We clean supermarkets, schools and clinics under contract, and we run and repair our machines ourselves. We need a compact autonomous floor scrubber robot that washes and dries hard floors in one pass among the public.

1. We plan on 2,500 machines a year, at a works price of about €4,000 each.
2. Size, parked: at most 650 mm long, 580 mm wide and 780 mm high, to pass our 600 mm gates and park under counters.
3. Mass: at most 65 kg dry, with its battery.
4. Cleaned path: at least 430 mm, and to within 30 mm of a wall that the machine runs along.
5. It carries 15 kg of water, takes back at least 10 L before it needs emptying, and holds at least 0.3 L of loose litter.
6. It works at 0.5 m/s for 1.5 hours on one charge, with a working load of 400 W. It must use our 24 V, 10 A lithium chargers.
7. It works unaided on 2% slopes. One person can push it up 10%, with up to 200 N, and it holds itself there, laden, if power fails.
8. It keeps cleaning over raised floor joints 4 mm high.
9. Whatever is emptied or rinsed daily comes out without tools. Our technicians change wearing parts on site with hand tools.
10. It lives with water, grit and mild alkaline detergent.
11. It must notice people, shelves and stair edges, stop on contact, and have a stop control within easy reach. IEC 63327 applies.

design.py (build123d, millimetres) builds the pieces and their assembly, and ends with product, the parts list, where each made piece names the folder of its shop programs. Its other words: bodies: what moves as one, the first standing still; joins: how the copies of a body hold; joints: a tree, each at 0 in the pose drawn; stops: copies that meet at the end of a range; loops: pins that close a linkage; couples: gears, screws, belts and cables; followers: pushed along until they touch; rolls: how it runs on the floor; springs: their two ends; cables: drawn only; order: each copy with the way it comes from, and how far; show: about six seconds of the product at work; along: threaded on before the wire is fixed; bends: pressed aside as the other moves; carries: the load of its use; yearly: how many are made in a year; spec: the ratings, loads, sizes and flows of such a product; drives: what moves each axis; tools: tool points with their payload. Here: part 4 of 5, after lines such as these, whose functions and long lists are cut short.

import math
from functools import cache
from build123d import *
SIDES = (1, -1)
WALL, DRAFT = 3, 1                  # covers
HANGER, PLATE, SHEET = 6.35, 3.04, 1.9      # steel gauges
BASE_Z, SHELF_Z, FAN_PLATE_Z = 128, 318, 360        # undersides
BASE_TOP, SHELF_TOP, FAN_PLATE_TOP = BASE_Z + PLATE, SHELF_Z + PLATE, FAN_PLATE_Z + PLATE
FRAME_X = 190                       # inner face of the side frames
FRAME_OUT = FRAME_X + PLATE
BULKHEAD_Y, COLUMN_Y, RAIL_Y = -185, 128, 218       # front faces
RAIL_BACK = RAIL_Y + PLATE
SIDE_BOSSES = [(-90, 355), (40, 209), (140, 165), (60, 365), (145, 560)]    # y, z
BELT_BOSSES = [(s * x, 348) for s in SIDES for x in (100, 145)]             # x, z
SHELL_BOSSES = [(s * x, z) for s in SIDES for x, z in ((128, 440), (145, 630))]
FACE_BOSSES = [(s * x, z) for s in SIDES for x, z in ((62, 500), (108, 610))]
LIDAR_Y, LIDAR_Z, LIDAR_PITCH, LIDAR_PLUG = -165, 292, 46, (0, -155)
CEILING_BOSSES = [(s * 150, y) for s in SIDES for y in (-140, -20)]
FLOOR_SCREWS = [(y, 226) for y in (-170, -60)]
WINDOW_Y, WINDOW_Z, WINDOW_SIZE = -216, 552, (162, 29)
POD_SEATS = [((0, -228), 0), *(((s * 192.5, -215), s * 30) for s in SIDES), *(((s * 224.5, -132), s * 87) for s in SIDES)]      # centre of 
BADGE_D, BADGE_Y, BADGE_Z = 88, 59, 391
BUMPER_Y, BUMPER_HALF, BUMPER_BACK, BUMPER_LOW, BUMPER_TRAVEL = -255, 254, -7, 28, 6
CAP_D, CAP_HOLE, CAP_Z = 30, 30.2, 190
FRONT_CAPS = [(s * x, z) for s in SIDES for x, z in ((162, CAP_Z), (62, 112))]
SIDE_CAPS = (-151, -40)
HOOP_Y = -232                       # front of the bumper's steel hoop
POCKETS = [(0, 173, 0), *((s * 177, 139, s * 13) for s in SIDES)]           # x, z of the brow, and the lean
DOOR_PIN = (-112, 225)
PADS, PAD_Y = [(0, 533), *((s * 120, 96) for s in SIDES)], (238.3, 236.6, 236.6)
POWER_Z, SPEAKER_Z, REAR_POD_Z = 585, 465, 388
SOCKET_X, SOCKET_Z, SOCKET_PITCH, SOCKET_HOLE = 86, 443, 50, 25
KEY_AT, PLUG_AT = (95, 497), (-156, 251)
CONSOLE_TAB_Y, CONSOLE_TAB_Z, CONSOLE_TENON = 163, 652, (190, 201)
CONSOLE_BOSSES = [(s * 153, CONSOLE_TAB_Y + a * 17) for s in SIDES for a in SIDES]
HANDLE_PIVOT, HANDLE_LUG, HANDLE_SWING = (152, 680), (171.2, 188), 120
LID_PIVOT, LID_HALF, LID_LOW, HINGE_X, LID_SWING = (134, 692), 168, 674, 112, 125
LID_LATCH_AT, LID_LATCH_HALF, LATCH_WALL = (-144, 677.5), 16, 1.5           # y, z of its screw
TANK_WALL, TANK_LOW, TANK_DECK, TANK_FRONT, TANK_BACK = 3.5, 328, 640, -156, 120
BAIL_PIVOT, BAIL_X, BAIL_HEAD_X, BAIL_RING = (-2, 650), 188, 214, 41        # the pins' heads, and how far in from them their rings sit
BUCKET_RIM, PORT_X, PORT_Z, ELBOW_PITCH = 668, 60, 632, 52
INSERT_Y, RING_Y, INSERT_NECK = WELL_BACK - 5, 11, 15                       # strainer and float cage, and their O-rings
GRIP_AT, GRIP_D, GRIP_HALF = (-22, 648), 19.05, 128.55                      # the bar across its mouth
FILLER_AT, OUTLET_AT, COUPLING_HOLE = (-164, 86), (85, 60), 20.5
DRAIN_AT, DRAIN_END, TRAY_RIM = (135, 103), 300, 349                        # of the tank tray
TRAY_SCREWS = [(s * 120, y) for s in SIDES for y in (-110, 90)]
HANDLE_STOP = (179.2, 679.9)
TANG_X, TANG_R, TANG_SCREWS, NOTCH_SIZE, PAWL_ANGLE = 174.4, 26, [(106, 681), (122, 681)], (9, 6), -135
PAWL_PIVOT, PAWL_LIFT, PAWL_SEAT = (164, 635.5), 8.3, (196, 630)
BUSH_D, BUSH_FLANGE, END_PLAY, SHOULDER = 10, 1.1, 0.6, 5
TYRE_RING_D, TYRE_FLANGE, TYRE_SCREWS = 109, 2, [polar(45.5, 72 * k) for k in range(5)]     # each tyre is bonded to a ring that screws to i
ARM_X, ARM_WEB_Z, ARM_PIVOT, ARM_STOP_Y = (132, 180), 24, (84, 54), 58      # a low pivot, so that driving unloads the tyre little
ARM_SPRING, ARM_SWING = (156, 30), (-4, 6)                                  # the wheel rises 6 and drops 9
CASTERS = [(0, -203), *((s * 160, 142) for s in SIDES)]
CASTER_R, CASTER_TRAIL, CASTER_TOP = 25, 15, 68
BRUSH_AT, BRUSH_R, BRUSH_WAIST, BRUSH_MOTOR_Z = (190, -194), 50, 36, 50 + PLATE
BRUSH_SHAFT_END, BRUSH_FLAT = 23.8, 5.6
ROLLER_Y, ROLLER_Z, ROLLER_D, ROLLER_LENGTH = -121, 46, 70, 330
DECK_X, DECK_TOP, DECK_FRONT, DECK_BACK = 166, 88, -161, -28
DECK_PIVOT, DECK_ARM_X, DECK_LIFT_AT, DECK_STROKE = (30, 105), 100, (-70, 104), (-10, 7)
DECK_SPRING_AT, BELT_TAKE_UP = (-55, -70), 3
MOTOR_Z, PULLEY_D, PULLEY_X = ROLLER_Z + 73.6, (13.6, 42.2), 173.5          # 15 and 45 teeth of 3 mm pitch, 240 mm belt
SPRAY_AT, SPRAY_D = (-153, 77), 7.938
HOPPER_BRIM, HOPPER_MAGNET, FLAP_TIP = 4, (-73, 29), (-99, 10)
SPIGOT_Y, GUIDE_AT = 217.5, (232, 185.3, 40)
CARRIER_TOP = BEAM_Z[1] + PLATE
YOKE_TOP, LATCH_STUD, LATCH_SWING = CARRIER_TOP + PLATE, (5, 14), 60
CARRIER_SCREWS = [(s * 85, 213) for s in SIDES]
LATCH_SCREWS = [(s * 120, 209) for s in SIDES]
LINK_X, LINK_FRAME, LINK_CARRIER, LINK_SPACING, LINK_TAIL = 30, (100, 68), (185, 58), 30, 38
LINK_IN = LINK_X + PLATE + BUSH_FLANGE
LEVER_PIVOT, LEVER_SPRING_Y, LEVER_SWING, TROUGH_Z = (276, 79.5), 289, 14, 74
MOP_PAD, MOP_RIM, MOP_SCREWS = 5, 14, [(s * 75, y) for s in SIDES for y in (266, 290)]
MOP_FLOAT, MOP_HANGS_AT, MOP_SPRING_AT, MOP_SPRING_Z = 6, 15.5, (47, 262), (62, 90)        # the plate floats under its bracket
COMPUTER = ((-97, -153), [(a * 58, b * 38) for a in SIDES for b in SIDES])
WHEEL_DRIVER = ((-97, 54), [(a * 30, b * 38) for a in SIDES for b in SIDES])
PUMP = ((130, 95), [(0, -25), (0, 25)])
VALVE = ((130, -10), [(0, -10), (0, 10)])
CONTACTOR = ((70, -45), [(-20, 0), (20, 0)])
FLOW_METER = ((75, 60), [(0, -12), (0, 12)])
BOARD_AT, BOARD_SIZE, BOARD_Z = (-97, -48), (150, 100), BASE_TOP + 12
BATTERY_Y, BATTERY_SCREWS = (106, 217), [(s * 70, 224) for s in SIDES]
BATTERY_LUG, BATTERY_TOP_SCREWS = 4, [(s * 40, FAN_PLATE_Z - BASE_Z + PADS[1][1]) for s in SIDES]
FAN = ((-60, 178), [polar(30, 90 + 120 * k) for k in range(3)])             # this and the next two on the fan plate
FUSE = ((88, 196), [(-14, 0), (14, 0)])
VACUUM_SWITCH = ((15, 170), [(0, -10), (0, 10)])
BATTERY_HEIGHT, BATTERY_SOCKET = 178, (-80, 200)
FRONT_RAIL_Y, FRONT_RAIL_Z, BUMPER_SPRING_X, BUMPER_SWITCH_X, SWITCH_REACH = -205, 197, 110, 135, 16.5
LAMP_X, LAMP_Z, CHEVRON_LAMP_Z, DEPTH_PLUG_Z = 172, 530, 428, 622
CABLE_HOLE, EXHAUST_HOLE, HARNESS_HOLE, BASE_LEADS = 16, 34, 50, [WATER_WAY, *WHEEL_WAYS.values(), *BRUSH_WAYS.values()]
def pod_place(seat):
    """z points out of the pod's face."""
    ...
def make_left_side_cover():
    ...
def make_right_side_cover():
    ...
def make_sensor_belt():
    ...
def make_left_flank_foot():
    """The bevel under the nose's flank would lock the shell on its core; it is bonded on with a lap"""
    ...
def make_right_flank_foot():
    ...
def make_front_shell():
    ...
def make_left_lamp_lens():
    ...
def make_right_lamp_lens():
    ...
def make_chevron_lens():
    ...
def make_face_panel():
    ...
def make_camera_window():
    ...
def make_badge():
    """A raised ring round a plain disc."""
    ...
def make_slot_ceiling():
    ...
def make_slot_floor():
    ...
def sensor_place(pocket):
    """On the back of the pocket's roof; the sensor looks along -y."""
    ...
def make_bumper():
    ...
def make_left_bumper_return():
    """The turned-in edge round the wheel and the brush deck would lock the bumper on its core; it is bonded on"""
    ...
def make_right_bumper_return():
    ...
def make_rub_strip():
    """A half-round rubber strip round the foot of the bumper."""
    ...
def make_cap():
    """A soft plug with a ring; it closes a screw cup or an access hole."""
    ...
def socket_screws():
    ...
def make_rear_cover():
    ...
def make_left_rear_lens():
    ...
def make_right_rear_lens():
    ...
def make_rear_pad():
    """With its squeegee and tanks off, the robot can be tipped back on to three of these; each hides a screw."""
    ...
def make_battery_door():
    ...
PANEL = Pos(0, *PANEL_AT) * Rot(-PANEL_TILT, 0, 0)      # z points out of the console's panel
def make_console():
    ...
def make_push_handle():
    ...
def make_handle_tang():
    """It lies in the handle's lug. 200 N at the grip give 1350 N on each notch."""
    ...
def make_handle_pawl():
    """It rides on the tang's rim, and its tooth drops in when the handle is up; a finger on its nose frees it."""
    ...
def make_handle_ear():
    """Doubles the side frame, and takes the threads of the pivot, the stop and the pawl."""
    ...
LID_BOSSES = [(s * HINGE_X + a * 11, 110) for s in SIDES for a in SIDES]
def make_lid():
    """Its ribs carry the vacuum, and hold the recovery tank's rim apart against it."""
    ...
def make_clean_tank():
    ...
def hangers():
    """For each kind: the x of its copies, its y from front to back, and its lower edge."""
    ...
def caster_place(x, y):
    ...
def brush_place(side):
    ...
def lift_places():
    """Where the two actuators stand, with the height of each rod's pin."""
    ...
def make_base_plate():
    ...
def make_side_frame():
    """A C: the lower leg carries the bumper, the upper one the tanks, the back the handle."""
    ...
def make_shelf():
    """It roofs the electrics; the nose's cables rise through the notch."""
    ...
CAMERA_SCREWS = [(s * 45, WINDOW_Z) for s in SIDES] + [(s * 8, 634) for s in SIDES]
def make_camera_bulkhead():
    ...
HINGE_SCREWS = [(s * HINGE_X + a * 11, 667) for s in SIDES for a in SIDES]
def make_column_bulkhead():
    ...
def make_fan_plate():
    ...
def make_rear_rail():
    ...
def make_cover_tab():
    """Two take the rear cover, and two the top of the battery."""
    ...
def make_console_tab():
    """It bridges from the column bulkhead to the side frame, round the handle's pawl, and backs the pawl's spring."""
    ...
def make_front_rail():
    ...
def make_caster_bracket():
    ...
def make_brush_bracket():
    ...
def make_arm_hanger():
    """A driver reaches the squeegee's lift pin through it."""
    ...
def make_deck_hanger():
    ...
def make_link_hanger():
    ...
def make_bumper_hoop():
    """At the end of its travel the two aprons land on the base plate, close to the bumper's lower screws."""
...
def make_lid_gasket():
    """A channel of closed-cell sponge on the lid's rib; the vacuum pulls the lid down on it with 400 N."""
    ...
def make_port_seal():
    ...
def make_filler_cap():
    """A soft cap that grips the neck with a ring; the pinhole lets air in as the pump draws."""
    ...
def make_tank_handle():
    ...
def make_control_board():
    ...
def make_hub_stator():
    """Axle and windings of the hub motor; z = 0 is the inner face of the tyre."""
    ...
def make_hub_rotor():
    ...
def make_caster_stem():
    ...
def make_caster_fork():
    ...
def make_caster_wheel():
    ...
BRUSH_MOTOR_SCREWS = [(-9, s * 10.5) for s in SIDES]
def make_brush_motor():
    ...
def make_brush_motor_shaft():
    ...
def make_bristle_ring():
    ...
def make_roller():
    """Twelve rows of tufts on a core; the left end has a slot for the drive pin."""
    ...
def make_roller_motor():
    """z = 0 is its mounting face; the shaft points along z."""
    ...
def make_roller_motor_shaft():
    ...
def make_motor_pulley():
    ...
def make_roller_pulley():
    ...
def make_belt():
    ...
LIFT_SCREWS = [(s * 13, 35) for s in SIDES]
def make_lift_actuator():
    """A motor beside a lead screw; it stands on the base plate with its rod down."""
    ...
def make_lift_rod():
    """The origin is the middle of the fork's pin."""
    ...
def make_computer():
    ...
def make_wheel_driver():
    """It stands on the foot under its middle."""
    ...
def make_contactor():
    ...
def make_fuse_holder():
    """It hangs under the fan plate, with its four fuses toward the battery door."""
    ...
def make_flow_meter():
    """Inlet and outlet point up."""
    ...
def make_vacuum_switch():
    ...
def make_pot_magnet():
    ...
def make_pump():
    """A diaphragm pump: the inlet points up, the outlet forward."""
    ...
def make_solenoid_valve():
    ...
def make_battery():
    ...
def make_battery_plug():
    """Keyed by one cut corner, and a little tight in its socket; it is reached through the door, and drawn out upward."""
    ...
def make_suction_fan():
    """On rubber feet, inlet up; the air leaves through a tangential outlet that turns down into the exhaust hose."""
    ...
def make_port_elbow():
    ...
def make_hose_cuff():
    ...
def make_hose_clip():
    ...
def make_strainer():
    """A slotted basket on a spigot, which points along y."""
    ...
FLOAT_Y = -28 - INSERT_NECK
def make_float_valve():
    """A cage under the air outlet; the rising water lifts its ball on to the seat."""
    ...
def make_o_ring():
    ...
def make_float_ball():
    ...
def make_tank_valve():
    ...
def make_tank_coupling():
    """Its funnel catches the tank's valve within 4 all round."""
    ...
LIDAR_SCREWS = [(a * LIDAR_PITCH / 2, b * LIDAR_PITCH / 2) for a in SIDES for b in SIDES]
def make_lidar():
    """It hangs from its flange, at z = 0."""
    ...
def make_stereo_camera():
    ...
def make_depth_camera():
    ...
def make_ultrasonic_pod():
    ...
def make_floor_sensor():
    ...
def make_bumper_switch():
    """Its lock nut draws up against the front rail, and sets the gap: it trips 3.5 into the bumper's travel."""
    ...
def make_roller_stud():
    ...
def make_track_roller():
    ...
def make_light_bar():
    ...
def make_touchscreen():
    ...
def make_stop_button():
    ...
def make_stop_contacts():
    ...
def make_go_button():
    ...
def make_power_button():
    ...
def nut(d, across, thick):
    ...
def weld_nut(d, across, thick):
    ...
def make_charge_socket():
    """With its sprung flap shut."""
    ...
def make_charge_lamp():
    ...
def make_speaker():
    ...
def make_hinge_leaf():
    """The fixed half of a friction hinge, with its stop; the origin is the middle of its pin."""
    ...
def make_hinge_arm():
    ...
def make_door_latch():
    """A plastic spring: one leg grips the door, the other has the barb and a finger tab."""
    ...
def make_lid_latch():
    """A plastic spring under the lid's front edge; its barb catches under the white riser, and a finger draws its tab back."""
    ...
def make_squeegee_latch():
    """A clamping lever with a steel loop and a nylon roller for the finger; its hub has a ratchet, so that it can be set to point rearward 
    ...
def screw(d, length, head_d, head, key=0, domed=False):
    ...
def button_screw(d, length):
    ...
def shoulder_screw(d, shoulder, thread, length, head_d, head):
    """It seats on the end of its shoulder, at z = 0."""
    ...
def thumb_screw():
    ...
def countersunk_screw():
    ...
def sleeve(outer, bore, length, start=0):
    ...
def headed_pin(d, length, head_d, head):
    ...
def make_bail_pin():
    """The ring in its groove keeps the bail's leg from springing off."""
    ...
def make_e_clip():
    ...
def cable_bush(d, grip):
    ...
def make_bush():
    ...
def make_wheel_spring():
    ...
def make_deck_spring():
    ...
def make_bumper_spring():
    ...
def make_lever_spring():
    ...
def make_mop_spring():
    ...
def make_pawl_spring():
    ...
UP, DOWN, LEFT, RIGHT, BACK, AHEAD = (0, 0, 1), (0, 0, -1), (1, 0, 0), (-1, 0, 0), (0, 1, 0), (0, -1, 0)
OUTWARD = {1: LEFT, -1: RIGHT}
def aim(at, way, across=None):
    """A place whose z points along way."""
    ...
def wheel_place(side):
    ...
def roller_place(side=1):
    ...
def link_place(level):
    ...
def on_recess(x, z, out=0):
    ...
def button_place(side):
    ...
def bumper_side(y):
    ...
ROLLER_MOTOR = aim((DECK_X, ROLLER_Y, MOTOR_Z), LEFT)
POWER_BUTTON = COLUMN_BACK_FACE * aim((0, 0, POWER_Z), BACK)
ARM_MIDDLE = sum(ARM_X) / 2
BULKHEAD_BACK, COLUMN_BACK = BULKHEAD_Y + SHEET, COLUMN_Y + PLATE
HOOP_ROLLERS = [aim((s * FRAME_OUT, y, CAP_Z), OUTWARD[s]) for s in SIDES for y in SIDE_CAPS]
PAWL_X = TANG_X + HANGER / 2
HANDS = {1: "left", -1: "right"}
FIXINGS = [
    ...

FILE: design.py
    ("carrier", "Screw M4x10", "squeegee beam", [Pos(x, y, CARRIER_TOP) for x, y in CARRIER_SCREWS]),
    ("guides", "Guide screw", "squeegee beam", [Pos(s * GUIDE_AT[0], *GUIDE_AT[1:]) for s in SIDES]),
    ("mop washers", "Large washer", "mop", [aim((x, y, MOP_HANGS_AT), DOWN) for x, y in MOP_SCREWS]),
    ("mop", "Short cover screw", "mop", [aim((x, y, MOP_HANGS_AT - 1), DOWN) for x, y in MOP_SCREWS]),
    *((row, "Cover screw", "frame", [aim((s * FRAME_X, y, z), OUTWARD[-s]) for s in SIDES for y, z in SIDE_BOSSES if (z > TRAY_RIM and y < TANK_BACK) == in_bay])
      for row, in_bay in (("side covers", False), ("tank bay", True))),
    ("floor", "Screw M4x10", "frame", [aim((s * (FRAME_OUT + WALL + 0.3), y, z), OUTWARD[s]) for s in SIDES for y, z in FLOOR_SCREWS]),
    ("lidar", "Screw M3x8", "frame", [Pos(x, LIDAR_Y + y, LIDAR_Z + WALL) for x, y in LIDAR_SCREWS]),
    ("ceiling", "Cover screw", "frame", [Pos(x, y, SHELF_TOP) for x, y in CEILING_BOSSES]),
    ("cameras", "Screw M4x10", "frame", [aim((x, BULKHEAD_BACK, z), BACK) for x, z in CAMERA_SCREWS]),
    ("sensor belt", "Cover screw", "frame", [aim((x, BULKHEAD_BACK, z), BACK) for x, z in BELT_BOSSES]),
    ("front covers", "Cover screw", "frame", [aim((x, BULKHEAD_BACK, z), BACK) for x, z in FACE_BOSSES + SHELL_BOSSES]),
    ("tray", "Sealing screw", "frame", [Pos(x, y, SHELF_TOP + WALL) for x, y in TRAY_SCREWS]),
    ("grip", "Sealing screw", "recovery tank", [aim((s * (GRIP_HALF + WALL + 0.2), *GRIP_AT), OUTWARD[s]) for s in SIDES]),
    ("bail rings", "Retaining ring", "clean tank", [aim((s * (BAIL_HEAD_X - BAIL_RING), *BAIL_PIVOT), OUTWARD[s], DOWN) for s in SIDES]),
    ("tangs", "Screw M5x8", "push handle", [aim((s * (TANG_X - WALL - 0.1), y, z), OUTWARD[-s]) for s in SIDES for y, z in TANG_SCREWS]),
    ("pawl spacers", "Pawl spacer", "frame", [aim((s * FRAME_X, *PAWL_PIVOT), OUTWARD[-s]) for s in SIDES]),
    ("pawls", "Pawl screw", "frame", [aim((s * FRAME_X, *PAWL_PIVOT), OUTWARD[-s]) for s in SIDES]),
    ("pawl pegs", "Screw M4x6", "frame", [aim((s * PAWL_X, PAWL_SEAT[0], CONSOLE_TAB_Z), DOWN) for s in SIDES]),
    ("handle stops", "Stop screw", "frame", [aim((s * FRAME_X, *HANDLE_STOP), OUTWARD[-s]) for s in SIDES]),
    ("handle washers", "Nylon washer", "frame", [aim((s * FRAME_X, *HANDLE_PIVOT), OUTWARD[-s]) for s in SIDES]),
    ("handle springs", "Disc spring", "frame", [aim((s * (FRAME_X - 20), *HANDLE_PIVOT), OUTWARD[s]) for s in SIDES]),
    ("handle", "Handle screw", "frame", [aim((s * FRAME_X, *HANDLE_PIVOT), OUTWARD[-s]) for s in SIDES]),
    ("hinge arms", "Cover screw", "lid", [aim((x, y, LID_PIVOT[1] - 12.5), DOWN) for x, y in LID_BOSSES]),
    ("lid latch", "Short cover screw", "lid", [aim((0, LID_LATCH_AT[0], LID_LATCH_AT[1] - LATCH_WALL), DOWN)]),
    ("hinge leaves", "Screw M4x6", "frame", [aim((x, COLUMN_BACK + 2.5, z), BACK) for x, z in HINGE_SCREWS]),
    ("console", "Cover screw", "frame", [aim((x, y, CONSOLE_TAB_Z), DOWN) for x, y in CONSOLE_BOSSES]),
    ("battery", "Screw M4x10", "frame", [Pos(x, y, BASE_TOP + 2) for x, y in BATTERY_SCREWS]),
    ("battery top", "Screw M4x10", "frame", [aim((x, BATTERY_Y[1], z), BACK) for x, z in BATTERY_TOP_SCREWS]),
    ("socket", "Socket screw", "frame", [on_recess(x, z, 3) for x, z in socket_screws()]),
    ("socket nuts", "Nut M4", "frame", [on_recess(x, z, -WALL - 3.2) for x, z in socket_screws()]),
    ("rear cover", "Screw M4x10", "frame", [aim((x, RAIL_BACK + WALL, z), BACK) for x, z in PADS]),
    ("bumper", "Screw M4x10", "bumper", [aim((x, HOOP_Y - WALL, z), AHEAD) for x, z in FRONT_CAPS]),
    ("bumper caps", "Cap", "bumper", [aim((x, BUMPER_Y, z), AHEAD) for x, z in FRONT_CAPS] + [aim((s * bumper_side(y), y, CAP_Z), OUTWARD[s]) for s in SIDES for y in SIDE_CAPS]),
    ("service plug", "Cap", "frame", [aim((PLUG_AT[0], 236.5, PLUG_AT[1]), BACK)]),
]


def places(piece):
    return [place for _, name, _, group in FIXINGS if name == piece for place in group]


def copies(piece, *numbers):
    return [f"{piece}-{n}" for n in numbers or (1,)]


def fixed(what):
    """The names and places of the copies in one row of the table."""
    row = next(k for k, entry in enumerate(FIXINGS) if entry[0] == what)
    piece, group = FIXINGS[row][1], FIXINGS[row][3]
    before = sum(len(entry[3]) for entry in FIXINGS[:row] if entry[1] == piece)
    return [(f"{piece}-{before + k}", place) for k, place in enumerate(group, 1)]


def named(what):
    return [name for name, _ in fixed(what)]


if __name__ == "__main__":
    side_frame, cover_tab, console_tab, caster_bracket, brush_bracket = make_side_frame(), make_cover_tab(), make_console_tab(), make_caster_bracket(), make_brush_bracket()
    arm_hanger, deck_hanger, link_hanger, cheek, deck_arm = make_arm_hanger(), make_deck_hanger(), make_link_hanger(), make_carrier_cheek(), make_deck_arm()

    wheel_arm, tyre, tyre_ring, wheel_cover, wheel_cap, stator, rotor = make_wheel_arm(), make_tyre(), make_tyre_ring(), make_wheel_cover(), make_wheel_cap(), make_hub_stator(), make_hub_rotor()
    stem, fork, caster_wheel, guide_roller, latch = make_caster_stem(), make_caster_fork(), make_caster_wheel(), make_guide_roller(), make_squeegee_latch()
    brush_motor, brush_shaft, brush_hub, bristles, flaps = make_brush_motor(), make_brush_motor_shaft(), make_brush_hub(), make_bristle_ring(), make_brush_flaps()
    actuator, ram, wheel_spring, bumper_spring, seat, bush = make_lift_actuator(), make_lift_rod(), make_wheel_spring(), make_bumper_spring(), make_spring_seat(), make_bush()
    pod, floor_sensor, switch, light_bar, badge, cap, pad = make_ultrasonic_pod(), make_floor_sensor(), make_bumper_switch(), make_light_bar(), make_badge(), make_cap(), make_rear_pad()
    port_elbow, port_seal, hinge_leaf, hinge_arm = make_port_elbow(), make_port_seal(), make_hinge_leaf(), make_hinge_arm()
    ear, tang, pawl, pawl_spring, mop_spring = make_handle_ear(), make_handle_tang(), make_handle_pawl(), make_pawl_spring(), make_mop_spring()
    roller_stud, track_roller, bail_pin, e_clip = make_roller_stud(), make_track_roller(), make_bail_pin(), make_e_clip()
    inner_ring, outer_ring, lift_pin, panel_nut = sleeve(17.1, 12, 8), sleeve(28, 17.7, 8), shoulder_screw(6, 10, 5, 6, 10, 4.5), nut(22, 25, 4)
    short_cover_screw, sealing_screw, pawl_screw, pawl_spacer = screw(4.2, 9.5, 8, 3.1), screw(4, 16, 8, 3.1), shoulder_screw(10, 16, 8, 13, 16, 7), sleeve(16, 10.3, 9)
    m3x8, m4x6, m4x10, m5x8, sunk = button_screw(3, 8), button_screw(4, 6), button_screw(4, 10), button_screw(5, 8), countersunk_screw()
    cover_screw, clamp_screw, socket_screw, stop_screw = screw(4.2, 13, 8, 3.1), screw(3, 10, 5.6, 2.4), screw(4, 10, 8, 3.1), screw(8, 10, 13, 8, 6)
    pivot_screw, handle_screw, guide_screw = shoulder_screw(8, SHOULDER, 6, 9, 13, 5.5), shoulder_screw(10, 20, 8, 13, 16, 7), shoulder_screw(6, 8, 5, 8, 10, 4.5)
    standoff, lock_nut, axle_nut, m4_nut, nylon_washer, disc_spring = nut(3, 5.5, 12), nut(8, 13, 9.2), nut(12, 18, 6), nut(4, 7, 3.2), sleeve(20, 10.5,
            2), sleeve(20, 10.2, 1.2)
    lever_pin, plate_bush, sheet_bush, harness_bush = sleeve(5, 0, 50), cable_bush(CABLE_HOLE, PLATE), cable_bush(CABLE_HOLE, SHEET), cable_bush(HARNESS_HOLE, PLATE)
    m6_weld_nut, exhaust_bush = weld_nut(6, 10, 5), cable_bush(EXHAUST_HOLE, PLATE)
    knurled, large_washer, o_ring = thumb_screw(), sleeve(12, 4.3, 1), make_o_ring()
    bearing_places = [roller_place(s) * Pos(0, 0, x) for s, x in ((1, BEARING_X[0]), (1, BEARING_X[1]), (-1, BEARING_X[0]))]
    tab_places = [(x, RAIL_Y, 0) for x, _ in PADS[1:]] + [(x, BATTERY_Y[1] - BATTERY_LUG - PLATE, FAN_PLATE_Z - BASE_Z) for x, _ in BATTERY_TOP_SCREWS]
    here = Location()
    assembly = Compound(children=[
        here * make_base_plate(),  # Base plate-1
        *[Pos(x, 0, 0) * side_frame for x in (FRAME_X, -FRAME_OUT)],  # Side frame
        here * make_shelf(),  # Shelf-1
        here * make_camera_bulkhead(),  # Camera bulkhead-1
        here * make_column_bulkhead(),  # Column bulkhead-1
        here * make_fan_plate(),  # Fan plate-1
        Pos(0, RAIL_BACK, PADS[0][1]) * make_rear_rail(),  # Rear rail-1
        Pos(0, FRONT_RAIL_Y, FRONT_RAIL_Z) * make_front_rail(),  # Front rail-1
        *[Pos(at) * cover_tab for at in tab_places],  # Cover tab
        *[Pos(0, 0, CONSOLE_TAB_Z + PLATE / 2) * Rot(0, 90 - 90 * s, 0) * console_tab for s in SIDES],  # Console tab
        *[Pos(x, 0, 0) * ear for x in (FRAME_OUT, -FRAME_OUT - HANGER)],  # Handle ear
        *[caster_place(x, y) * caster_bracket for x, y in CASTERS],  # Caster bracket
        *[brush_place(s) * brush_bracket for s in SIDES],  # Brush bracket
        *[Pos(x, 0, 0) * arm_hanger for x in hangers()["arm"][0]],  # Arm hanger
        *[Pos(x, 0, 0) * deck_hanger for x in hangers()["deck"][0]],  # Deck hanger
        *[Pos(x, 0, 0) * link_hanger for x in hangers()["link"][0]],  # Link hanger

        here * make_left_side_cover(),  # Left side cover-1
        here * make_right_side_cover(),  # Right side cover-1
        *[Pos(s * 232.7, BADGE_Y, BADGE_Z) * Rot(0, 0, -1.5 * s) * aim((0, 0, 0), OUTWARD[s]) * badge for s in SIDES],  # Badge
        here * make_sensor_belt(),  # Sensor belt-1
        here * make_slot_ceiling(),  # Slot ceiling-1
        here * make_slot_floor(),  # Slot floor-1
        here * make_front_shell(),  # Front shell-1
        here * make_left_flank_foot(),  # Left flank foot-1
        here * make_right_flank_foot(),  # Right flank foot-1
        here * make_face_panel(),  # Face panel-1
        aim((0, WINDOW_Y + 1.6, WINDOW_Z), AHEAD) * make_camera_window(),  # Camera window-1
        here * make_left_lamp_lens(),  # Left lamp lens-1
        here * make_right_lamp_lens(),  # Right lamp lens-1
        here * make_chevron_lens(),  # Chevron lens-1
        here * make_rear_cover(),  # Rear cover-1
        here * make_left_rear_lens(),  # Left rear lens-1
        here * make_right_rear_lens(),  # Right rear lens-1
        *[aim((x, y, z), BACK) * pad for (x, z), y in zip(PADS, PAD_Y)],  # Rear pad
        here * make_battery_door(),  # Battery door-1
        here * make_door_latch(),  # Door latch-1
        Pos(*DOOR_PIN, FAN_PLATE_TOP) * headed_pin(4, 235, 7, 1.5),  # Door pin-1
        Pos(*DOOR_PIN, BASE_TOP) * sleeve(8, 4.3, 5.6),  # Door spacer-1
        here * make_console(),  # Console-1
        here * make_push_handle(),  # Push handle-1
        *[Pos(s * PAWL_X - HANGER / 2, 0, 0) * tang for s in SIDES],  # Handle tang
        *[Pos(s * PAWL_X - HANGER / 2, 0, 0) * pawl for s in SIDES],  # Handle pawl
        *[Pos(s * PAWL_X, *PAWL_SEAT) * pawl_spring for s in SIDES],  # Pawl spring
        here * make_lid(),  # Lid-1
        here * make_lid_gasket(),  # Lid gasket-1
        here * make_lid_latch(),  # Lid latch-1
        *[Pos(s * HINGE_X, *LID_PIVOT) * hinge_leaf for s in SIDES],  # Hinge leaf
        *[Pos(s * HINGE_X, *LID_PIVOT) * hinge_arm for s in SIDES],  # Hinge arm

        here * make_bumper(),  # Bumper-1
        here * make_left_bumper_return(),  # Left bumper return-1
        here * make_right_bumper_return(),  # Right bumper return-1
        here * make_bumper_hoop(),  # Bumper hoop-1
        *[place * roller_stud for place in HOOP_ROLLERS],  # Roller stud
        *[place * track_roller for place in HOOP_ROLLERS],  # Track roller
        here * make_rub_strip(),  # Rub strip-1
        *[aim((s * BUMPER_SPRING_X, FRONT_RAIL_Y, FRONT_RAIL_Z), AHEAD) * bumper_spring for s in SIDES],  # Bumper spring
        *[aim((s * BUMPER_SWITCH_X, FRONT_RAIL_Y - SWITCH_REACH, FRONT_RAIL_Z), BACK) * switch for s in SIDES],  # Bumper switch
        *[sensor_place(p) * floor_sensor for p in POCKETS],  # Floor sensor

        *[Pos(s * ARM_MIDDLE, 0, 0) * wheel_arm for s in SIDES],  # Wheel arm
        *[Pos(s * ARM_SPRING[0], ARM_SPRING[1], ARM_WEB_Z + PLATE) * wheel_spring for s in SIDES],  # Wheel spring
        *[wheel_place(s) * stator for s in SIDES],  # Hub motor stator
        *[wheel_place(s) * rotor for s in SIDES],  # Hub motor rotor
        *[wheel_place(s) * tyre_ring for s in SIDES],  # Tyre ring
        *[wheel_place(s) * tyre for s in SIDES],  # Tyre
        *[wheel_place(s) * Pos(0, 0, 35) * wheel_cover for s in SIDES],  # Wheel cover
        *[wheel_place(s) * Pos(0, 0, 41.5) * wheel_cap for s in SIDES],  # Wheel cap
        *[Pos(x, y, CASTER_TOP) * stem for x, y in CASTERS],  # Caster stem
        *[Pos(x, y, CASTER_TOP) * fork for x, y in CASTERS],  # Caster fork
        *[aim((x, y + CASTER_TRAIL, CASTER_R), LEFT) * caster_wheel for x, y in CASTERS],  # Caster wheel

        *[brush_place(s) * Pos(0, 0, BRUSH_MOTOR_Z) * brush_motor for s in SIDES],  # Side brush motor
        *[brush_place(s) * brush_shaft for s in SIDES],  # Side brush shaft
        *[brush_place(s) * brush_hub for s in SIDES],  # Brush hub
        *[brush_place(s) * bristles for s in SIDES],  # Bristle ring
        *[brush_place(s) * flaps for s in SIDES],  # Brush flaps

        here * make_deck_housing(),  # Deck housing-1
        here * make_drive_plate(),  # Drive plate-1
        here * make_idler_plate(),  # Idler plate-1
        *[Pos(s * (DECK_ARM_X + PLATE / 2), 0, 0) * deck_arm for s in SIDES],  # Deck arm
        here * make_lift_lug(),  # Lift lug-1
        Pos(*DECK_SPRING_AT, DECK_TOP) * make_deck_spring(),  # Deck spring-1
        Pos(0, *SPRAY_AT) * make_spray_tube(),  # Spray tube-1
        aim((SPRAY_ENDS[0], *SPRAY_AT), RIGHT) * sleeve(6, 0, 6, -6),  # Spray plug-1
        roller_place() * make_bearing_housing(),  # Bearing housing-1
        *[place * inner_ring for place in bearing_places],  # Bearing inner ring
        *[place * outer_ring for place in bearing_places],  # Bearing outer ring
        roller_place() * make_drive_shaft(),  # Drive shaft-1
        aim((DRIVE_PIN_X, ROLLER_Y - 12, ROLLER_Z), BACK) * sleeve(4, 0, 24),  # Drive pin-1
        roller_place() * make_roller(),  # Roller brush-1
        roller_place(-1) * make_idler_hub(),  # Idler hub-1
        here * make_idler_cover(),  # Idler cover-1
        roller_place() * Pos(0, 0, PULLEY_X) * make_roller_pulley(),  # Roller pulley-1
        aim((PULLEY_X + 4.5, ROLLER_Y + 5, ROLLER_Z), BACK) * Pos(0, 0, 12) * sleeve(4, 0, 12, -12),  # Pulley set screw-1
        ROLLER_MOTOR * make_roller_motor(),  # Roller motor-1
        ROLLER_MOTOR * make_roller_motor_shaft(),  # Roller motor shaft-1
        ROLLER_MOTOR * Pos(0, 0, PULLEY_X - DECK_X) * make_motor_pulley(),  # Motor pulley-1
        Pos(PULLEY_X, ROLLER_Y, ROLLER_Z) * make_belt(),  # Toothed belt-1
        here * make_belt_cover(),  # Belt cover-1
        here * make_hopper_rail(),  # Hopper rail-1
        here * make_hopper(),  # Hopper-1
        here * make_hopper_flap(),  # Hopper flap-1
        aim((DECK_X - 4.5, *HOPPER_MAGNET), LEFT) * make_pot_magnet(),  # Pot magnet-1
        *[Pos(x, y, BASE_TOP) * Rot(0, 0, 180 * k) * actuator for k, (x, y, _) in enumerate(lift_places())],  # Lift actuator
        *[Pos(at) * ram for at in lift_places()],  # Lift rod
        *[aim((x - 1.9, y, z), LEFT) * lift_pin for x, y, z in lift_places()],  # Lift pin

        link_place(0) * make_lower_link(),  # Lower link-1
        link_place(1) * make_upper_link(),  # Upper link-1
        link_place(1) * aim((LINK_IN, -LINK_TAIL, 0), LEFT) * make_link_buffer(),  # Link buffer-1
        here * make_squeegee_carrier(),  # Squeegee carrier-1
        here * make_squeegee_yoke(),  # Squeegee yoke-1
        *[Pos(x, 0, 0) * cheek for x in hangers()["link"][0]],  # Carrier cheek
        here * make_squeegee_beam(),  # Squeegee beam-1
        here * make_rear_blade(),  # Rear blade-1
        here * make_front_blade(),  # Front blade-1
        here * make_rear_clamp(),  # Rear clamp strip-1
        here * make_front_clamp(),  # Front clamp strip-1
        *[Pos(x, y, YOKE_TOP) * latch for x, y in LATCH_SCREWS],  # Squeegee latch
        *[Pos(s * GUIDE_AT[0], *GUIDE_AT[1:]) * guide_roller for s in SIDES],  # Guide roller
        Pos(0, SPIGOT_Y, 40) * make_hose_cuff(),  # Hose cuff-1
        aim((30, SPIGOT_Y, 74), RIGHT, UP) * make_hose_clip(),  # Hose clip-1
        here * make_mop_bracket(),  # Mop bracket-1
        here * make_mop_plate(),  # Mop plate-1
        here * make_mop_pad(),  # Mop pad-1
        *[Pos(s * MOP_SPRING_AT[0], MOP_SPRING_AT[1], MOP_SPRING_Z[0]) * mop_spring for s in SIDES],  # Mop spring
        here * make_mop_lever(),  # Mop lever-1
        *[aim((s * 18.3, *LEVER_PIVOT), OUTWARD[s]) * lever_pin for s in SIDES],  # Lever pin
        Pos(0, LEVER_SPRING_Y, TROUGH_Z) * make_lever_spring(),  # Lever spring-1

        here * make_tank_tray(),  # Tank tray-1
        here * make_clean_tank(),  # Clean tank-1
        here * make_recovery_tank(),  # Recovery tank-1
        Pos(0, *GRIP_AT) * make_tank_grip(),  # Tank grip-1
        here * make_tank_handle(),  # Tank handle-1
        *[aim((s * BAIL_HEAD_X, *BAIL_PIVOT), OUTWARD[s]) * bail_pin for s in SIDES],  # Tank handle pin
        Pos(*FILLER_AT, 659) * make_filler_cap(),  # Filler cap-1
        Pos(*OUTLET_AT, TANK_LOW) * make_tank_valve(),  # Tank valve-1
        Pos(*OUTLET_AT, SHELF_TOP + WALL) * make_tank_coupling(),  # Tank coupling-1
        Pos(*OUTLET_AT, SHELF_Z - 6) * nut(20, 26, 6),  # Coupling nut-1
        Pos(PORT_X, INSERT_Y, PORT_Z) * make_strainer(),  # Strainer-1
        Pos(-PORT_X, INSERT_Y, PORT_Z) * make_float_valve(),  # Float cage-1
        Pos(-PORT_X, INSERT_Y + FLOAT_Y, PORT_Z - 57) * make_float_ball(),  # Float ball-1
        *[aim((s * PORT_X, INSERT_Y + RING_Y, PORT_Z), BACK) * o_ring for s in SIDES],  # O-ring
        *[aim((s * PORT_X, COLUMN_Y, PORT_Z), AHEAD) * port_seal for s in SIDES],  # Port seal
        *[aim((s * PORT_X, COLUMN_BACK, PORT_Z), BACK, DOWN) * port_elbow for s in SIDES],  # Port elbow
        Pos(*FAN[0], FAN_PLATE_TOP) * make_suction_fan(),  # Suction fan-1
        Pos(*PUMP[0], BASE_TOP) * make_pump(),  # Water pump-1
        Pos(*VALVE[0], BASE_TOP) * make_solenoid_valve(),  # Solenoid valve-1
        Pos(*FLOW_METER[0], BASE_TOP) * make_flow_meter(),  # Flow meter-1
        Pos(*VACUUM_SWITCH[0], FAN_PLATE_TOP) * make_vacuum_switch(),  # Vacuum switch-1

        Pos(0, 0, BASE_TOP) * make_battery(),  # Battery-1
        Pos(*BATTERY_SOCKET, BASE_TOP + BATTERY_HEIGHT) * make_battery_plug(),  # Battery plug-1
        Pos(*FUSE[0], FAN_PLATE_Z) * Rot(180, 0, 0) * make_fuse_holder(),  # Fuse-1
        Pos(*CONTACTOR[0], BASE_TOP) * make_contactor(),  # Contactor-1
        Pos(*BOARD_AT, BOARD_Z) * make_control_board(),  # Control board-1
        Pos(*WHEEL_DRIVER[0], BASE_TOP) * make_wheel_driver(),  # Wheel driver-1
        Pos(*COMPUTER[0], BASE_TOP) * make_computer(),  # Computer-1
        Pos(0, LIDAR_Y, LIDAR_Z) * make_lidar(),  # Lidar-1
        aim((0, BULKHEAD_Y, WINDOW_Z), AHEAD) * make_stereo_camera(),  # Stereo camera-1
        here * make_depth_camera(),  # Depth camera-1
        *[place * pod for place in (*map(pod_place, POD_SEATS), aim((0, 233.4, REAR_POD_Z), BACK))],  # Ultrasonic pod
        *[place * light_bar for place in (*(aim((s * LAMP_X, BULKHEAD_Y, LAMP_Z), AHEAD) for s in SIDES), aim((0, BULKHEAD_Y, CHEVRON_LAMP_Z), AHEAD, UP), *(aim((s * FRAME_OUT, 205, 440), OUTWARD[s]) for s in SIDES))],  # Light bar
        PANEL * Pos(0, 0, -WALL) * make_touchscreen(),  # Touchscreen-1
        button_place(-1) * make_stop_button(),  # Emergency stop button-1
        button_place(-1) * Pos(0, 0, -WALL) * make_stop_contacts(),  # Emergency stop contacts-1
        button_place(1) * make_go_button(),  # Go button-1
        POWER_BUTTON * make_power_button(),  # Power button-1
        *[place * Pos(0, 0, -WALL - 4) * panel_nut for place in (button_place(1), POWER_BUTTON * Pos(0, 0, -0.08))],  # Panel nut
        on_recess(SOCKET_X, SOCKET_Z) * make_charge_socket(),  # Charge socket-1
        on_recess(*KEY_AT) * make_charge_lamp(),  # Charge lamp-1
        on_recess(0, SPEAKER_Z, -WALL) * make_speaker(),  # Speaker-1

        *[place * cap for place in places("Cap")],  # Cap
        *[place * seat for place in places("Spring seat")],  # Spring seat
        *[place * bush for place in places("Bush")],  # Bush
        *[place * plate_bush for place in places("Plate cable bush")],  # Plate cable bush
        *[place * sheet_bush for place in places("Sheet cable bush")],  # Sheet cable bush
        *[place * harness_bush for place in places("Harness bush")],  # Harness bush
        *[place * exhaust_bush for place in places("Exhaust bush")],  # Exhaust bush
        *[place * m6_weld_nut for place in places("Weld nut M6")],  # Weld nut M6
        *[place * knurled for place in places("Thumb screw")],  # Thumb screw
        *[place * large_washer for place in places("Large washer")],  # Large washer
        *[place * standoff for place in places("Standoff")],  # Standoff
        *[place * m3x8 for place in places("Screw M3x8")],  # Screw M3x8
        *[place * m4x6 for place in places("Screw M4x6")],  # Screw M4x6
        *[place * m4x10 for place in places("Screw M4x10")],  # Screw M4x10
        *[place * m5x8 for place in places("Screw M5x8")],  # Screw M5x8
        *[place * sunk for place in places("Countersunk screw M3x6")],  # Countersunk screw M3x6
        *[place * cover_screw for place in places("Cover screw")],  # Cover screw
        *[place * short_cover_screw for place in places("Short cover screw")],  # Short cover screw
        *[place * sealing_screw for place in places("Sealing screw")],  # Sealing screw
        *[place * pawl_screw for place in places("Pawl screw")],  # Pawl screw
        *[place * pawl_spacer for place in places("Pawl spacer")],  # Pawl spacer
        *[place * e_clip for place in places("Retaining ring")],  # Retaining ring
        *[place * clamp_screw for place in places("Clamp screw")],  # Clamp screw
        *[place * socket_screw for place in places("Socket screw")],  # Socket screw
        *[place * stop_screw for place in places("Stop screw")],  # Stop screw
        *[place * pivot_screw for place in places("Pivot screw")],  # Pivot screw
        *[place * handle_screw for place in places("Handle screw")],  # Handle screw
        *[place * guide_screw for place in places("Guide screw")],  # Guide screw
        *[place * lock_nut for place in places("Lock nut M8")],  # Lock nut M8
        *[place * axle_nut for place in places("Axle nut")],  # Axle nut
        *[place * m4_nut for place in places("Nut M4")],  # Nut M4
        *[place * nylon_washer for place in places("Nylon washer")],  # Nylon washer
        *[place * disc_spring for place in places("Disc spring")],  # Disc spring
    ])


# ---------------------------------------------------------------- The product

GREY, BLACK, WHITE, TURQUOISE, LIME, LENS = "#38383b plastic", "#18181a plastic", "#f6f6f6 plastic", "#1fb0d0 plastic", "#b4b81e plastic", "#ececee plastic"
STEEL, COAT = "mild steel S235", "black paint"
HUB_MOTOR = "brushless hub motor 104 mm, 24 V 100 W, 4 N m, with five M3 threads round its face, 1024-line encoder and a spring-applied 3 N m brake with release screw, IP54"
BRUSH_MOTOR = "planetary gear motor 36 mm, 24 V 10 W, 27:1, 150 rpm, 0.5 N m, sealed, with suppression"
ROLLER_DRIVE = "DC motor 52 mm, 24 V 120 W, 2400 rpm, 0.48 N m, with suppression"
ACTUATOR = "linear actuator 24 V, 200 N, 10 mm/s, stroke 25, self-locking, with potentiometer and limit switches"
CASTER = "swivel castor 50 x 20 polyurethane, stem M8 x 15, 40 kg"
HINGE = "torque hinge 36 mm, 1.2 N m, with a stop at 125 degrees"
TRACK_ROLLER = "stud track roller 16 x 6, M6 stud, sealed needle bearing, stainless"
STOP = "red mushroom emergency switch with yellow collar, 22 mm bush, twist release, 2 NC"
FLOAT = "float shut-off cage with ball, 25 mm spigot with O-ring groove"


def made(material, finish, *names):
    return {name: {"folder": name.lower().replace(" ", "_"), "material": material, "finish": finish} for name in names}


def bought(name, finish, material, grams, *threads, **more):
    return {"bought": name, "finish": finish, "material": material, "grams": grams, **({"threads": list(threads)} if threads else {}), **more}


def thread(male, d, start, end, pitch=None):
    return {"male": male, "d": d, "pitch": pitch or {3: 0.5, 4: 0.7, 5: 0.8, 6: 1, 8: 1.25, 12: 1.75}[d], "from": list(start), "to": list(end)}


def threads_under(screws, d=4, depth=9):
    return [thread(False, d, (x, y, 0), (x, y, depth)) for x, y in screws]


def along_z(male, d, start, end, pitch=None):
    return thread(male, d, (0, 0, start), (0, 0, end), pitch)


def put(names, way=UP, travel=40, **more):
    return {"put": [names] if isinstance(names, str) else names, "from": list(way), "travel": travel, **more}


def led(names, *path):
    """A step with several straight moves, from the piece's place outward."""
    return {"put": [names] if isinstance(names, str) else names, "path": [list(move) for move in path]}


def heading(place, way=1):
    return tuple(round(way * c, 5) + 0 for c in Plane(place).z_dir)


def drive(*rows, way=1, travel=16):
    """Steps that put in the fixings of these rows, each along its own axis."""
    ways = {}
    for row in rows:
        for name, place in fixed(row):
            ways.setdefault(heading(place, way), []).append(name)
    return [put(names, direction, travel) for direction, names in ways.items()]


def singly(row, travel=16):
    """One step for each fixing of a row that is driven from inside."""
    return [put(name, heading(place), travel) for name, place in fixed(row)]


def group(name, first, *steps):
    return {"group": name, "steps": [{"put": [first] if isinstance(first, str) else first}, *steps]}


def joined(how, to, *names):
    return [[name, to, how] for name in names]


def hinge(name, on, at, axis, moves=None, **more):
    return {"name": name, "type": "hinge", "on": on, "moves": moves or name, "at": list(at), "axis": list(axis), **more}


def slide(name, on, at, axis, span, moves=None, **more):
    return {"name": name, "type": "slide", "on": on, "moves": moves or name, "at": list(at), "axis": list(axis), "range": list(span), **more}

def wheel_steps(k, s):
    hand, out = HANDS[s], OUTWARD[s]
    return [group(f"{hand} tyre", f"Tyre ring-{k}", put(f"Tyre-{k}", out, 50)),
            group(f"{hand} wheel", [f"Hub motor stator-{k}", f"Hub motor rotor-{k}"], put(f"@{hand} tyre", out, 50), *drive(f"{hand} tyre ring"),
                  put(f"Wheel cover-{k}", out), *drive(f"{hand} wheel cover"),
                  put(f"Wheel cap-{k}", out)),
            group(f"{hand} drive", f"Wheel arm-{k}", *drive(f"{hand} bushes", way=-1, travel=8), *drive(f"{hand} seat"), put(f"@{hand} wheel", out),
                  led(named(f"{hand} axle"), (-14 * s, 0, 0), (0, 0, 50))),
            put(f"Wheel spring-{k}", DOWN, 100), put(f"@{hand} drive", DOWN, 140)]


def brush_steps(k, s):
    return [group(f"{HANDS[s]} brush", f"Brush hub-{k}", put(f"Bristle ring-{k}", DOWN)), put(f"@{HANDS[s]} brush", DOWN), put(f"Brush flaps-{k}", DOWN),
            *drive(f"{HANDS[s]} brush washer"), *drive(f"{HANDS[s]} brush")]


def pod_step(k):
    return put(f"Ultrasonic pod-{k}", heading(pod_place(POD_SEATS[k - 1])), 25)


NUMBERED = list(enumerate(SIDES, 1))
CASTER_NAMES = list(enumerate(("front", "left", "right"), 1))
UNDER_BASE = [*copies("Caster bracket", 1, 2, 3), *copies("Brush bracket", 1, 2), *copies("Arm hanger", 1, 2, 3, 4), *copies("Deck hanger", 1, 2), *copies("Link hanger", 1, 2),
              *copies("Cover tab", 1, 2)]
RETURNS = ["Left bumper return-1", "Right bumper return-1"]
CROSS_MEMBERS = ["Front rail-1", "Shelf-1", "Column bulkhead-1", "Fan plate-1", "Rear rail-1", "Camera bulkhead-1"]
ROLLER_NAMES = list(enumerate((f"{HANDS[s]} {end} bumper roller" for s in SIDES for end in ("front", "rear")), 1))
LINK_SWING, SQUEEGEE_STROKE = (-2.4, 10.3), (-1.5, 6.5)     # the blades rise 15, until the guide rollers come under the rear cover, and follow the floor 3 down
DECK_DOWN = -7.6                                            # here the roller meets the floor
FROM_REAR = lambda name, rise, across=0: led(name, (0, 0, rise), *([(across, 0, 0)] if across else []), (0, 480, 0))
LID_OPEN = {"push handle": HANDLE_SWING, "lid": LID_SWING}
PANEL_OUT, PANEL_IN, RECESS_OUT, RECESS_IN = heading(PANEL), heading(PANEL, -1), heading(on_recess(0, 0)), heading(on_recess(0, 0), -1)

PIECES = {
    **made(STEEL, COAT, "Base plate", "Side frame", "Shelf", "Camera bulkhead", "Column bulkhead", "Fan plate", "Rear rail", "Front rail", "Cover tab", "Console tab",
           "Caster bracket", "Brush bracket", "Arm hanger", "Deck hanger", "Link hanger", "Handle ear"),
    **made(STEEL, "#3c3c3e paint", "Bumper hoop"), **made(STEEL, "grey paint", "Deck housing", "Drive plate", "Idler plate", "Deck arm", "Lift lug", "Squeegee carrier",
            "Squeegee yoke", "Carrier cheek"),
    **made(STEEL, COAT, "Wheel arm"), **made(STEEL, "zinc steel", "Lower link", "Upper link", "Handle tang", "Handle pawl"),
    **made("ABS", GREY, "Left side cover", "Right side cover", "Sensor belt", "Face panel", "Rear cover", "Battery door", "Console", "Bumper", "Left bumper return",
           "Right bumper return", "Wheel cover", "Belt cover"),
    **made("ABS", BLACK, "Slot ceiling", "Slot floor", "Mop bracket", "Mop plate"),
    **made("ABS", WHITE, "Front shell", "Left flank foot", "Right flank foot", "Badge"),
    **made("rubber EPDM", "#1fb0d0 rubber", "Wheel cap"), **made("rubber EPDM", "#38383b rubber", "Cap", "Spring seat"), **made("rubber EPDM", "#1f4fa8 rubber", "Filler cap"),
    **made("PC", LENS, "Left lamp lens", "Right lamp lens", "Chevron lens", "Left rear lens", "Right rear lens"), **made("PC", "#202024 plastic", "Camera window"),
    **made("PA6-GF30", TURQUOISE, "Push handle", "Tank handle", "Idler cover", "Mop lever"), **made("PA6-GF30", LIME, "Rear clamp strip", "Front clamp strip"),
    **made("PA6-GF30", BLACK, "Brush hub"),
    **made("PP", "#2a2a2c plastic", "Lid", "Tank tray"), **made("PP", "#5a8fc0 plastic", "Recovery tank"), **made("ABS", LIME, "Hopper"),
    **made("acetal (POM)", BLACK, "Tank grip"), **made("aluminium 6063-T6", "aluminium", "Hopper rail"),
    **made("HDPE", WHITE, "Clean tank"), **made("TPU", TURQUOISE, "Guide roller"), **made("rubber NBR", "#d8452c rubber", "Brush flaps", "Hopper flap"),
    **made("rubber EPDM", "#333335 rubber", "Rub strip", "Rear pad", "Link buffer"), **made("rubber NR", "#2c2c2e rubber", "Tyre"),
    **made("rubber NBR", "#1d4f8c rubber", "Rear blade", "Front blade"),
    **made("foam", "black foam", "Port seal", "Lid gasket"), **made("felt", "#8d8985 felt", "Mop pad"),
    **made("aluminium A380", "grey paint", "Squeegee beam"), **made("aluminium 6061-T6", "aluminium", "Bearing housing", "Tyre ring"),
    **made("stainless steel 303", "stainless steel", "Drive shaft", "Idler hub"), **made("stainless steel 304", "stainless steel", "Spray tube"),
    **made("spring steel", "zinc steel", "Wheel spring", "Deck spring", "Bumper spring"), **made("stainless steel 304", "stainless steel", "Lever spring", "Mop spring", "Pawl spring"),
    **made("FR4", "green", "Control board"),
    "Hub motor stator": bought(HUB_MOTOR, "steel", "steel", 1400, along_z(True, 12, -21, -7)),
    "Hub motor rotor": bought(HUB_MOTOR, "black paint", "aluminium", 750, along_z(False, 5, 35, 29.2), *(thread(False, 3, (u, v, 35), (u, v, 30.5)) for u, v in TYRE_SCREWS)),
    "Caster stem": bought(CASTER, "zinc steel", "steel", 45, along_z(True, 8, 0, 15)),
    "Caster fork": bought(CASTER, GREY, "steel", 70),
    "Caster wheel": bought(CASTER, GREY, "polyurethane", 40),
    "Side brush motor": bought(BRUSH_MOTOR, "steel", "steel", 290, *threads_under(BRUSH_MOTOR_SCREWS, 3, 8)),
    "Side brush shaft": bought(BRUSH_MOTOR, "stainless steel", "stainless steel", 14, along_z(False, 4, BRUSH_SHAFT_END, 36)),
    "Bristle ring": bought("tufted side brush ring, nylon, 100 mm", BLACK, "nylon", 16),
    "Roller brush": bought("roller brush 70 x 330, nylon tufts on a PP core", BLACK, "nylon", 480),
    "Roller motor": bought(ROLLER_DRIVE, "black paint", "steel", 950, *(thread(False, 4, (s * 19, 0, 0), (s * 19, 0, -9)) for s in SIDES)),
    "Roller motor shaft": bought(ROLLER_DRIVE, "steel", "steel", 9),
    "Motor pulley": bought("timing pulley HTD 3M, 15 teeth, 9 mm belt, D bore 6", "aluminium", "aluminium", 5),
    "Roller pulley": bought("timing pulley HTD 3M, 45 teeth, 9 mm belt, bore 10", "aluminium", "aluminium", 38, thread(False, 4, (21, 0, 4.5), (5, 0, 4.5))),
    "Toothed belt": bought("timing belt HTD 3M, 3 mm pitch, 9 wide, 240 long", "black rubber", "rubber", 6),
    "Lift actuator": bought(ACTUATOR, "aluminium", "aluminium", 330, *threads_under(LIFT_SCREWS)),
    "Lift rod": bought(ACTUATOR, "stainless steel", "stainless steel", 60, thread(False, 5, (-1.9, 0, 0), (-8, 0, 0))),
    "Lift pin": bought("shoulder screw 6 x 10, M5, stainless, thread lock", "stainless steel", "stainless steel", 5, along_z(True, 5, 0, -6)),
    "Roller stud": bought(TRACK_ROLLER, "stainless steel", "stainless steel", 7, along_z(True, 6, 0, -9)),
    "Track roller": bought(TRACK_ROLLER, "stainless steel", "stainless steel", 7),
    "Pot magnet": bought("neodymium pot magnet 16 x 4.5, M4 stud, 60 N, stainless case", "stainless steel", "stainless steel", 7, along_z(True, 4, 0, -8)),
    "Squeegee latch": bought("adjustable clamping lever M5 x 14 with loop and finger roller, stainless", "stainless steel", "stainless steel", 34, along_z(True, LATCH_STUD[0], 0, -LATCH_STUD[1])),
    "Hose cuff": bought("rubber hose elbow 25 mm, 90 degrees", "black rubber", "rubber EPDM", 14),
    "Port elbow": bought("flanged hose elbow 25 mm, PP", BLACK, "PP", 15),
    "Strainer": bought("strainer basket, 25 mm spigot with O-ring groove", LIME, "PP", 42),
    "Float cage": bought(FLOAT, BLACK, "PP", 24),
    "Float ball": bought(FLOAT, WHITE, "PP", 5, rattles=True),
    "Tank valve": bought("self-closing tank valve with intake screen, 16 mm, spin-weld flange", WHITE, "HDPE", 5),
    "Tank coupling": bought("panel-mount quick coupling socket M20, 12 mm, with funnel, O-rings and flange gasket, 6 mm barb", WHITE, "acetal", 10, along_z(True, 20, 0, -24, 1.5)),
    "Coupling nut": bought("plastic lock nut M20 x 1.5", WHITE, "nylon", 2, along_z(False, 20, 0, 6, 1.5)),
    "Suction fan": bought("brushless bypass suction fan 24 V 200 W, with driver, 30 mm outlet, vacuum tapping and rubber feet", BLACK, "PA6-GF30", 750, *threads_under(FAN[1])),
    "Water pump": bought("diaphragm pump 24 V 5 W, 300 mL/min", BLACK, "PP", 190, *threads_under(PUMP[1])),
    "Solenoid valve": bought("solenoid valve 24 V 3 W, normally closed, 6 mm barbs", BLACK, "PP", 110, *threads_under(VALVE[1])),
    "Flow meter": bought("turbine flow meter 5 V, 30 to 1000 mL/min, pulse output, 6 mm barbs", BLACK, "PP", 30, *threads_under(FLOW_METER[1])),
    "Vacuum switch": bought("vacuum switch, set to 90 mbar, gold contacts 24 V 0.1 A", BLACK, "PA6", 25, *threads_under(VACUUM_SWITCH[1])),
    "Battery": bought("lithium-ion battery pack 24 V 30 Ah with protection board, thermistor, and a charge port that blocks reverse current", "#24406a plastic", "ABS", 6800),
    "Battery plug": bought("keyed battery plug 50 A, with charge and signal contacts", "#c0281e plastic", "PA6", 35),
    "Fuse": bought("four-way fuse block with negative bus; blade fuses 40 A, 15 A, 15 A and 15 A", BLACK, "PA6", 90, *threads_under(FUSE[1])),
    "Contactor": bought("three-pole DC contactor 50 A, coil 24 V 3 W with suppressor", BLACK, "PA6", 180, *threads_under(CONTACTOR[1])),
    "Wheel driver": bought("two-channel brushless servo driver 24 V 15 A, CAN, with two brake outputs", "black paint", "aluminium", 450, *threads_under(WHEEL_DRIVER[1])),
    "Computer": bought("fanless navigation computer 12 V 15 W with inertial unit and 4G modem", "aluminium", "aluminium", 800, *threads_under(COMPUTER[1])),
    "Lidar": bought("2D lidar 12 V 2 W, 270 degrees", BLACK, "PC", 130, *(thread(False, 3, (x, y, 0), (x, y, -6)) for x, y in LIDAR_SCREWS)),
    "Stereo camera": bought("stereo camera USB 5 V 2 W", BLACK, "aluminium", 150, *threads_under([(x, 0) for x, _ in CAMERA_SCREWS[:2]])),
    "Depth camera": bought("time-of-flight camera USB 5 V 1.5 W", BLACK, "aluminium", 25,
                           *(thread(False, 4, (x, BULKHEAD_Y, z), (x, BULKHEAD_Y - 9, z)) for x, z in CAMERA_SCREWS[2:])),
    "Ultrasonic pod": bought("twin ultrasonic sensor 5 V in a beaded rubber push-in sleeve", GREY, "rubber EPDM", 20),
    "Floor sensor": bought("infrared drop sensor 5 V in a beaded rubber push-in boot", BLACK, "rubber EPDM", 5),
    "Bumper switch": bought("inductive proximity switch M8, 4 mm range, 24 V, normally closed, with lock nut", "stainless steel", "stainless steel", 12,
                            along_z(True, 8, SWITCH_REACH, 30, 1)),
    "Light bar": bought("LED light bar 12 V 1 W, self-adhesive", WHITE, "PC", 6),
    "Touchscreen": bought("7 inch touchscreen 12 V 3 W with bonding tape", "#202022 plastic", "glass", 210),
    "Emergency stop button": bought(STOP, "#c0281e plastic", "PA6", 30, along_z(True, 22, 0, -14, 1)),
    "Emergency stop contacts": bought(STOP, "yellow plastic", "PA6", 35, along_z(False, 22, 0, -14, 1)),
    "Go button": bought("lit push button 22 mm with 40 mm bezel, 24 V 1 A", "chrome", "brass", 55, along_z(True, 22, 0, -26, 1)),
    "Power button": bought("lit latching push button 22 mm, 24 V 3 A", WHITE, "stainless steel", 25, along_z(True, 22, 0, -24, 1)),
    "Panel nut": bought("panel nut M22 x 1", "nickel", "brass", 5, along_z(False, 22, 0, 4, 1)),
    "Charge socket": bought("charging socket 30 V 10 A with flap and pilot contact", GREY, "PA6", 60),
    "Charge lamp": bought("charge indicator lamp 12 mm, 24 V, with self-adhesive bezel", GREY, "PC", 4),
    "Speaker": bought("speaker 40 mm, 8 ohm 2 W, with bonding ring", BLACK, "steel", 25),
    "Hinge leaf": bought(HINGE, "black paint", "zinc", 25),
    "Hinge arm": bought(HINGE, "black paint", "zinc", 18),
    "Door latch": bought("push-on snap latch for 3 mm panels", BLACK, "acetal", 5, flexible=True),
    "Lid latch": bought("screw-on snap latch, 32 wide", BLACK, "acetal", 4, flexible=True),
    "Door pin": bought("grooved hinge pin 4 x 235 with head, stainless", "stainless steel", "stainless steel", 23),
    "Door spacer": bought("nylon spacer 4.3 x 8 x 5.6", WHITE, "nylon", 0.3),
    "Plate cable bush": bought("cable bush for a 16 hole in 3 mm plate", BLACK, "nylon", 0.5),
    "Sheet cable bush": bought("cable bush for a 16 hole in 2 mm sheet", BLACK, "nylon", 0.4),
    "Harness bush": bought("cable bush for a 50 hole in 3 mm plate", BLACK, "nylon", 2),
    "Exhaust bush": bought("cable bush for a 34 hole in 3 mm plate", BLACK, "nylon", 1.2),
    "Standoff": bought("hexagon spacer M3 x 12, threaded through, brass", "nickel", "brass", 2, along_z(False, 3, 0, 12)),
    "Pawl spacer": bought("nylon spacer 10.3 x 16 x 9", WHITE, "nylon", 1.2),
    "Hose clip": bought("worm-drive hose clip 20 to 32, stainless", "stainless steel", "stainless steel", 14),
    "Disc spring": bought("nested pair of disc springs DIN 2093 C, 20 x 10.2 x 0.5, 500 N", "blackened steel", "spring steel", 1.8),
    "Weld nut M6": bought("square weld nut DIN 928 M6", COAT, "steel", 3, along_z(False, 6, 0, 5)),
    "Sealing screw": bought("pan head sealing screw M4 x 16 with an O-ring under its head, stainless", "stainless steel", "stainless steel", 2.2, along_z(True, 4, 0, -16)),
    "Thumb screw": bought("knurled thumb screw M4 x 10, with collar, head 16 x 9.5, thread lock patch", "stainless steel", "stainless steel", 8.5, along_z(True, 4, 0, -10)),
    "Large washer": bought("large washer ISO 7093 M4, 12 x 1, stainless", "stainless steel", "stainless steel", 0.8),
    "Lever pin": bought("grooved pin ISO 8740 5 x 50, stainless", "stainless steel", "stainless steel", 8),
    "Tank handle pin": bought("grooved drive pin 6 x 44 with head and ring groove, stainless", "stainless steel", "stainless steel", 10),
    "Bush": bought("flanged plastic bush 8 x 10 x 3.5", "#b8a468 plastic", "acetal", 0.3),
    "Pivot screw": bought("shoulder screw 8 x 5, M6, stainless, thread lock", "stainless steel", "stainless steel", 9, along_z(True, 6, 0, -9)),
    "Handle screw": bought("shoulder screw 10 x 20, M8, ISO 7379, 12.9, thread lock", "blackened steel", "alloy steel 12.9", 26.6, along_z(True, 8, -2.8, -13)),
    "Pawl screw": bought("shoulder screw 10 x 16, M8, ISO 7379, 12.9, thread lock", "blackened steel", "alloy steel 12.9", 24, along_z(True, 8, -2.8, -13)),
    "Guide screw": bought("shoulder screw 6 x 8, M5, stainless, thread lock", "stainless steel", "stainless steel", 5, along_z(True, 5, 0, -8)),
    # The bearings are stainless, sealed, C3; machine screws and the axle nuts have a dry nylon locking patch
    **{name: {"bought": size} for name, size in {
        "Bearing inner ring": "BEARING 6001", "Bearing outer ring": "BEARING 6001", "Drive pin": "ISO2338 4x24", "Retaining ring": "DIN6799 5", "O-ring": "ORING 22x2",
        "Pulley set screw": "ISO4026 M4x12", "Spray plug": "ISO4026 M6x6",
        "Screw M3x8": "ISO7380 M3x8", "Screw M4x6": "ISO7380 M4x6", "Screw M4x10": "ISO7380 M4x10", "Screw M5x8": "ISO7380 M5x8",
        "Countersunk screw M3x6": "ISO10642 M3x6", "Short cover screw": "TAPPING 4.2x9.5",
        "Cover screw": "TAPPING 4.2x13", "Clamp screw": "ISO7045 M3x10", "Socket screw": "ISO7045 M4x10", "Stop screw": "ISO4762 M8x10", "Lock nut M8": "ISO7040 M8",
        "Axle nut": "ISO4035 M12", "Nut M4": "ISO4032 M4",
        "Nylon washer": "NYLON M10"}.items()},
}

BODIES = {
    "frame": ["Base plate-1"],
    **{f"{HANDS[s]} arm": [f"Wheel arm-{k}", f"Hub motor stator-{k}"] for k, s in NUMBERED},
    **{f"{HANDS[s]} wheel": [f"{name}-{k}" for name in ("Hub motor rotor", "Tyre ring", "Tyre", "Wheel cover", "Wheel cap")] for k, s in NUMBERED},
    **{f"{name} caster": [f"Caster fork-{k}"] for k, name in CASTER_NAMES},
    **{f"{name} caster wheel": [f"Caster wheel-{k}"] for k, name in CASTER_NAMES},
    **{f"{HANDS[s]} brush": [f"{name}-{k}" for name in ("Side brush shaft", "Brush hub", "Bristle ring", "Brush flaps")] for k, s in NUMBERED},
    "deck": ["Deck housing-1", "Drive plate-1", "Idler plate-1", *copies("Deck arm", 1, 2), "Lift lug-1", "Spray tube-1", "Spray plug-1", "Bearing housing-1",
             *copies("Bearing outer ring", 1, 2, 3),
             "Idler cover-1", "Roller motor-1", "Toothed belt-1", "Belt cover-1", "Hopper rail-1"],
    "hopper": ["Hopper-1", "Hopper flap-1", "Pot magnet-1"],
    "roller": ["Drive shaft-1", "Drive pin-1", "Roller brush-1", "Idler hub-1", *copies("Bearing inner ring", 1, 2, 3), "Roller pulley-1", "Pulley set screw-1"],
    "roller motor": ["Roller motor shaft-1", "Motor pulley-1"],
    "deck rod": ["Lift rod-1", "Lift pin-1"],
    "squeegee rod": ["Lift rod-2", "Lift pin-2"],
    "lower link": ["Lower link-1"],
    "upper link": ["Upper link-1", "Link buffer-1"],
    "squeegee": ["Squeegee yoke-1", *copies("Carrier cheek", 1, 2)],
    "squeegee beam": ["Squeegee carrier-1", "Squeegee beam-1", "Rear blade-1", "Front blade-1", "Rear clamp strip-1", "Front clamp strip-1", "Hose cuff-1", "Hose clip-1"],
    **{f"{HANDS[s]} latch": [f"Squeegee latch-{k}"] for k, s in NUMBERED},
    **{f"{HANDS[s]} guide": [f"Guide roller-{k}"] for k, s in NUMBERED},
    "mop": ["Mop bracket-1", *copies("Lever pin", 1, 2), "Lever spring-1", *copies("Mop spring", 1, 2)],
    "mop plate": ["Mop plate-1", "Mop pad-1"],
    "mop lever": ["Mop lever-1"],
    "bumper": ["Bumper hoop-1", "Bumper-1", *RETURNS, "Rub strip-1", *copies("Floor sensor", 1, 2, 3)],
    **{name: [f"Track roller-{k}"] for k, name in ROLLER_NAMES},
    "push handle": ["Push handle-1", *copies("Handle tang", 1, 2)],
    **{f"{HANDS[s]} pawl": [f"Handle pawl-{k}"] for k, s in NUMBERED},
    "lid": ["Lid-1", "Lid gasket-1", "Lid latch-1", *copies("Hinge arm", 1, 2)],
    "clean tank": ["Clean tank-1", "Tank valve-1", "Filler cap-1", *copies("Tank handle pin", 1, 2)],
    "recovery tank": ["Recovery tank-1", "Tank grip-1", "Strainer-1", "Float cage-1", "Float ball-1", *copies("O-ring", 1, 2)],
    "tank handle": ["Tank handle-1"],
    "door": ["Battery door-1", "Door latch-1"],
}
for what, _, body, _ in FIXINGS:
    BODIES[body] += named(what)

ORDER = [
    # The frame is put together on its tenons, welded, and then powder coated
    {"put": ["Base plate-1"]}, put(UNDER_BASE, DOWN),
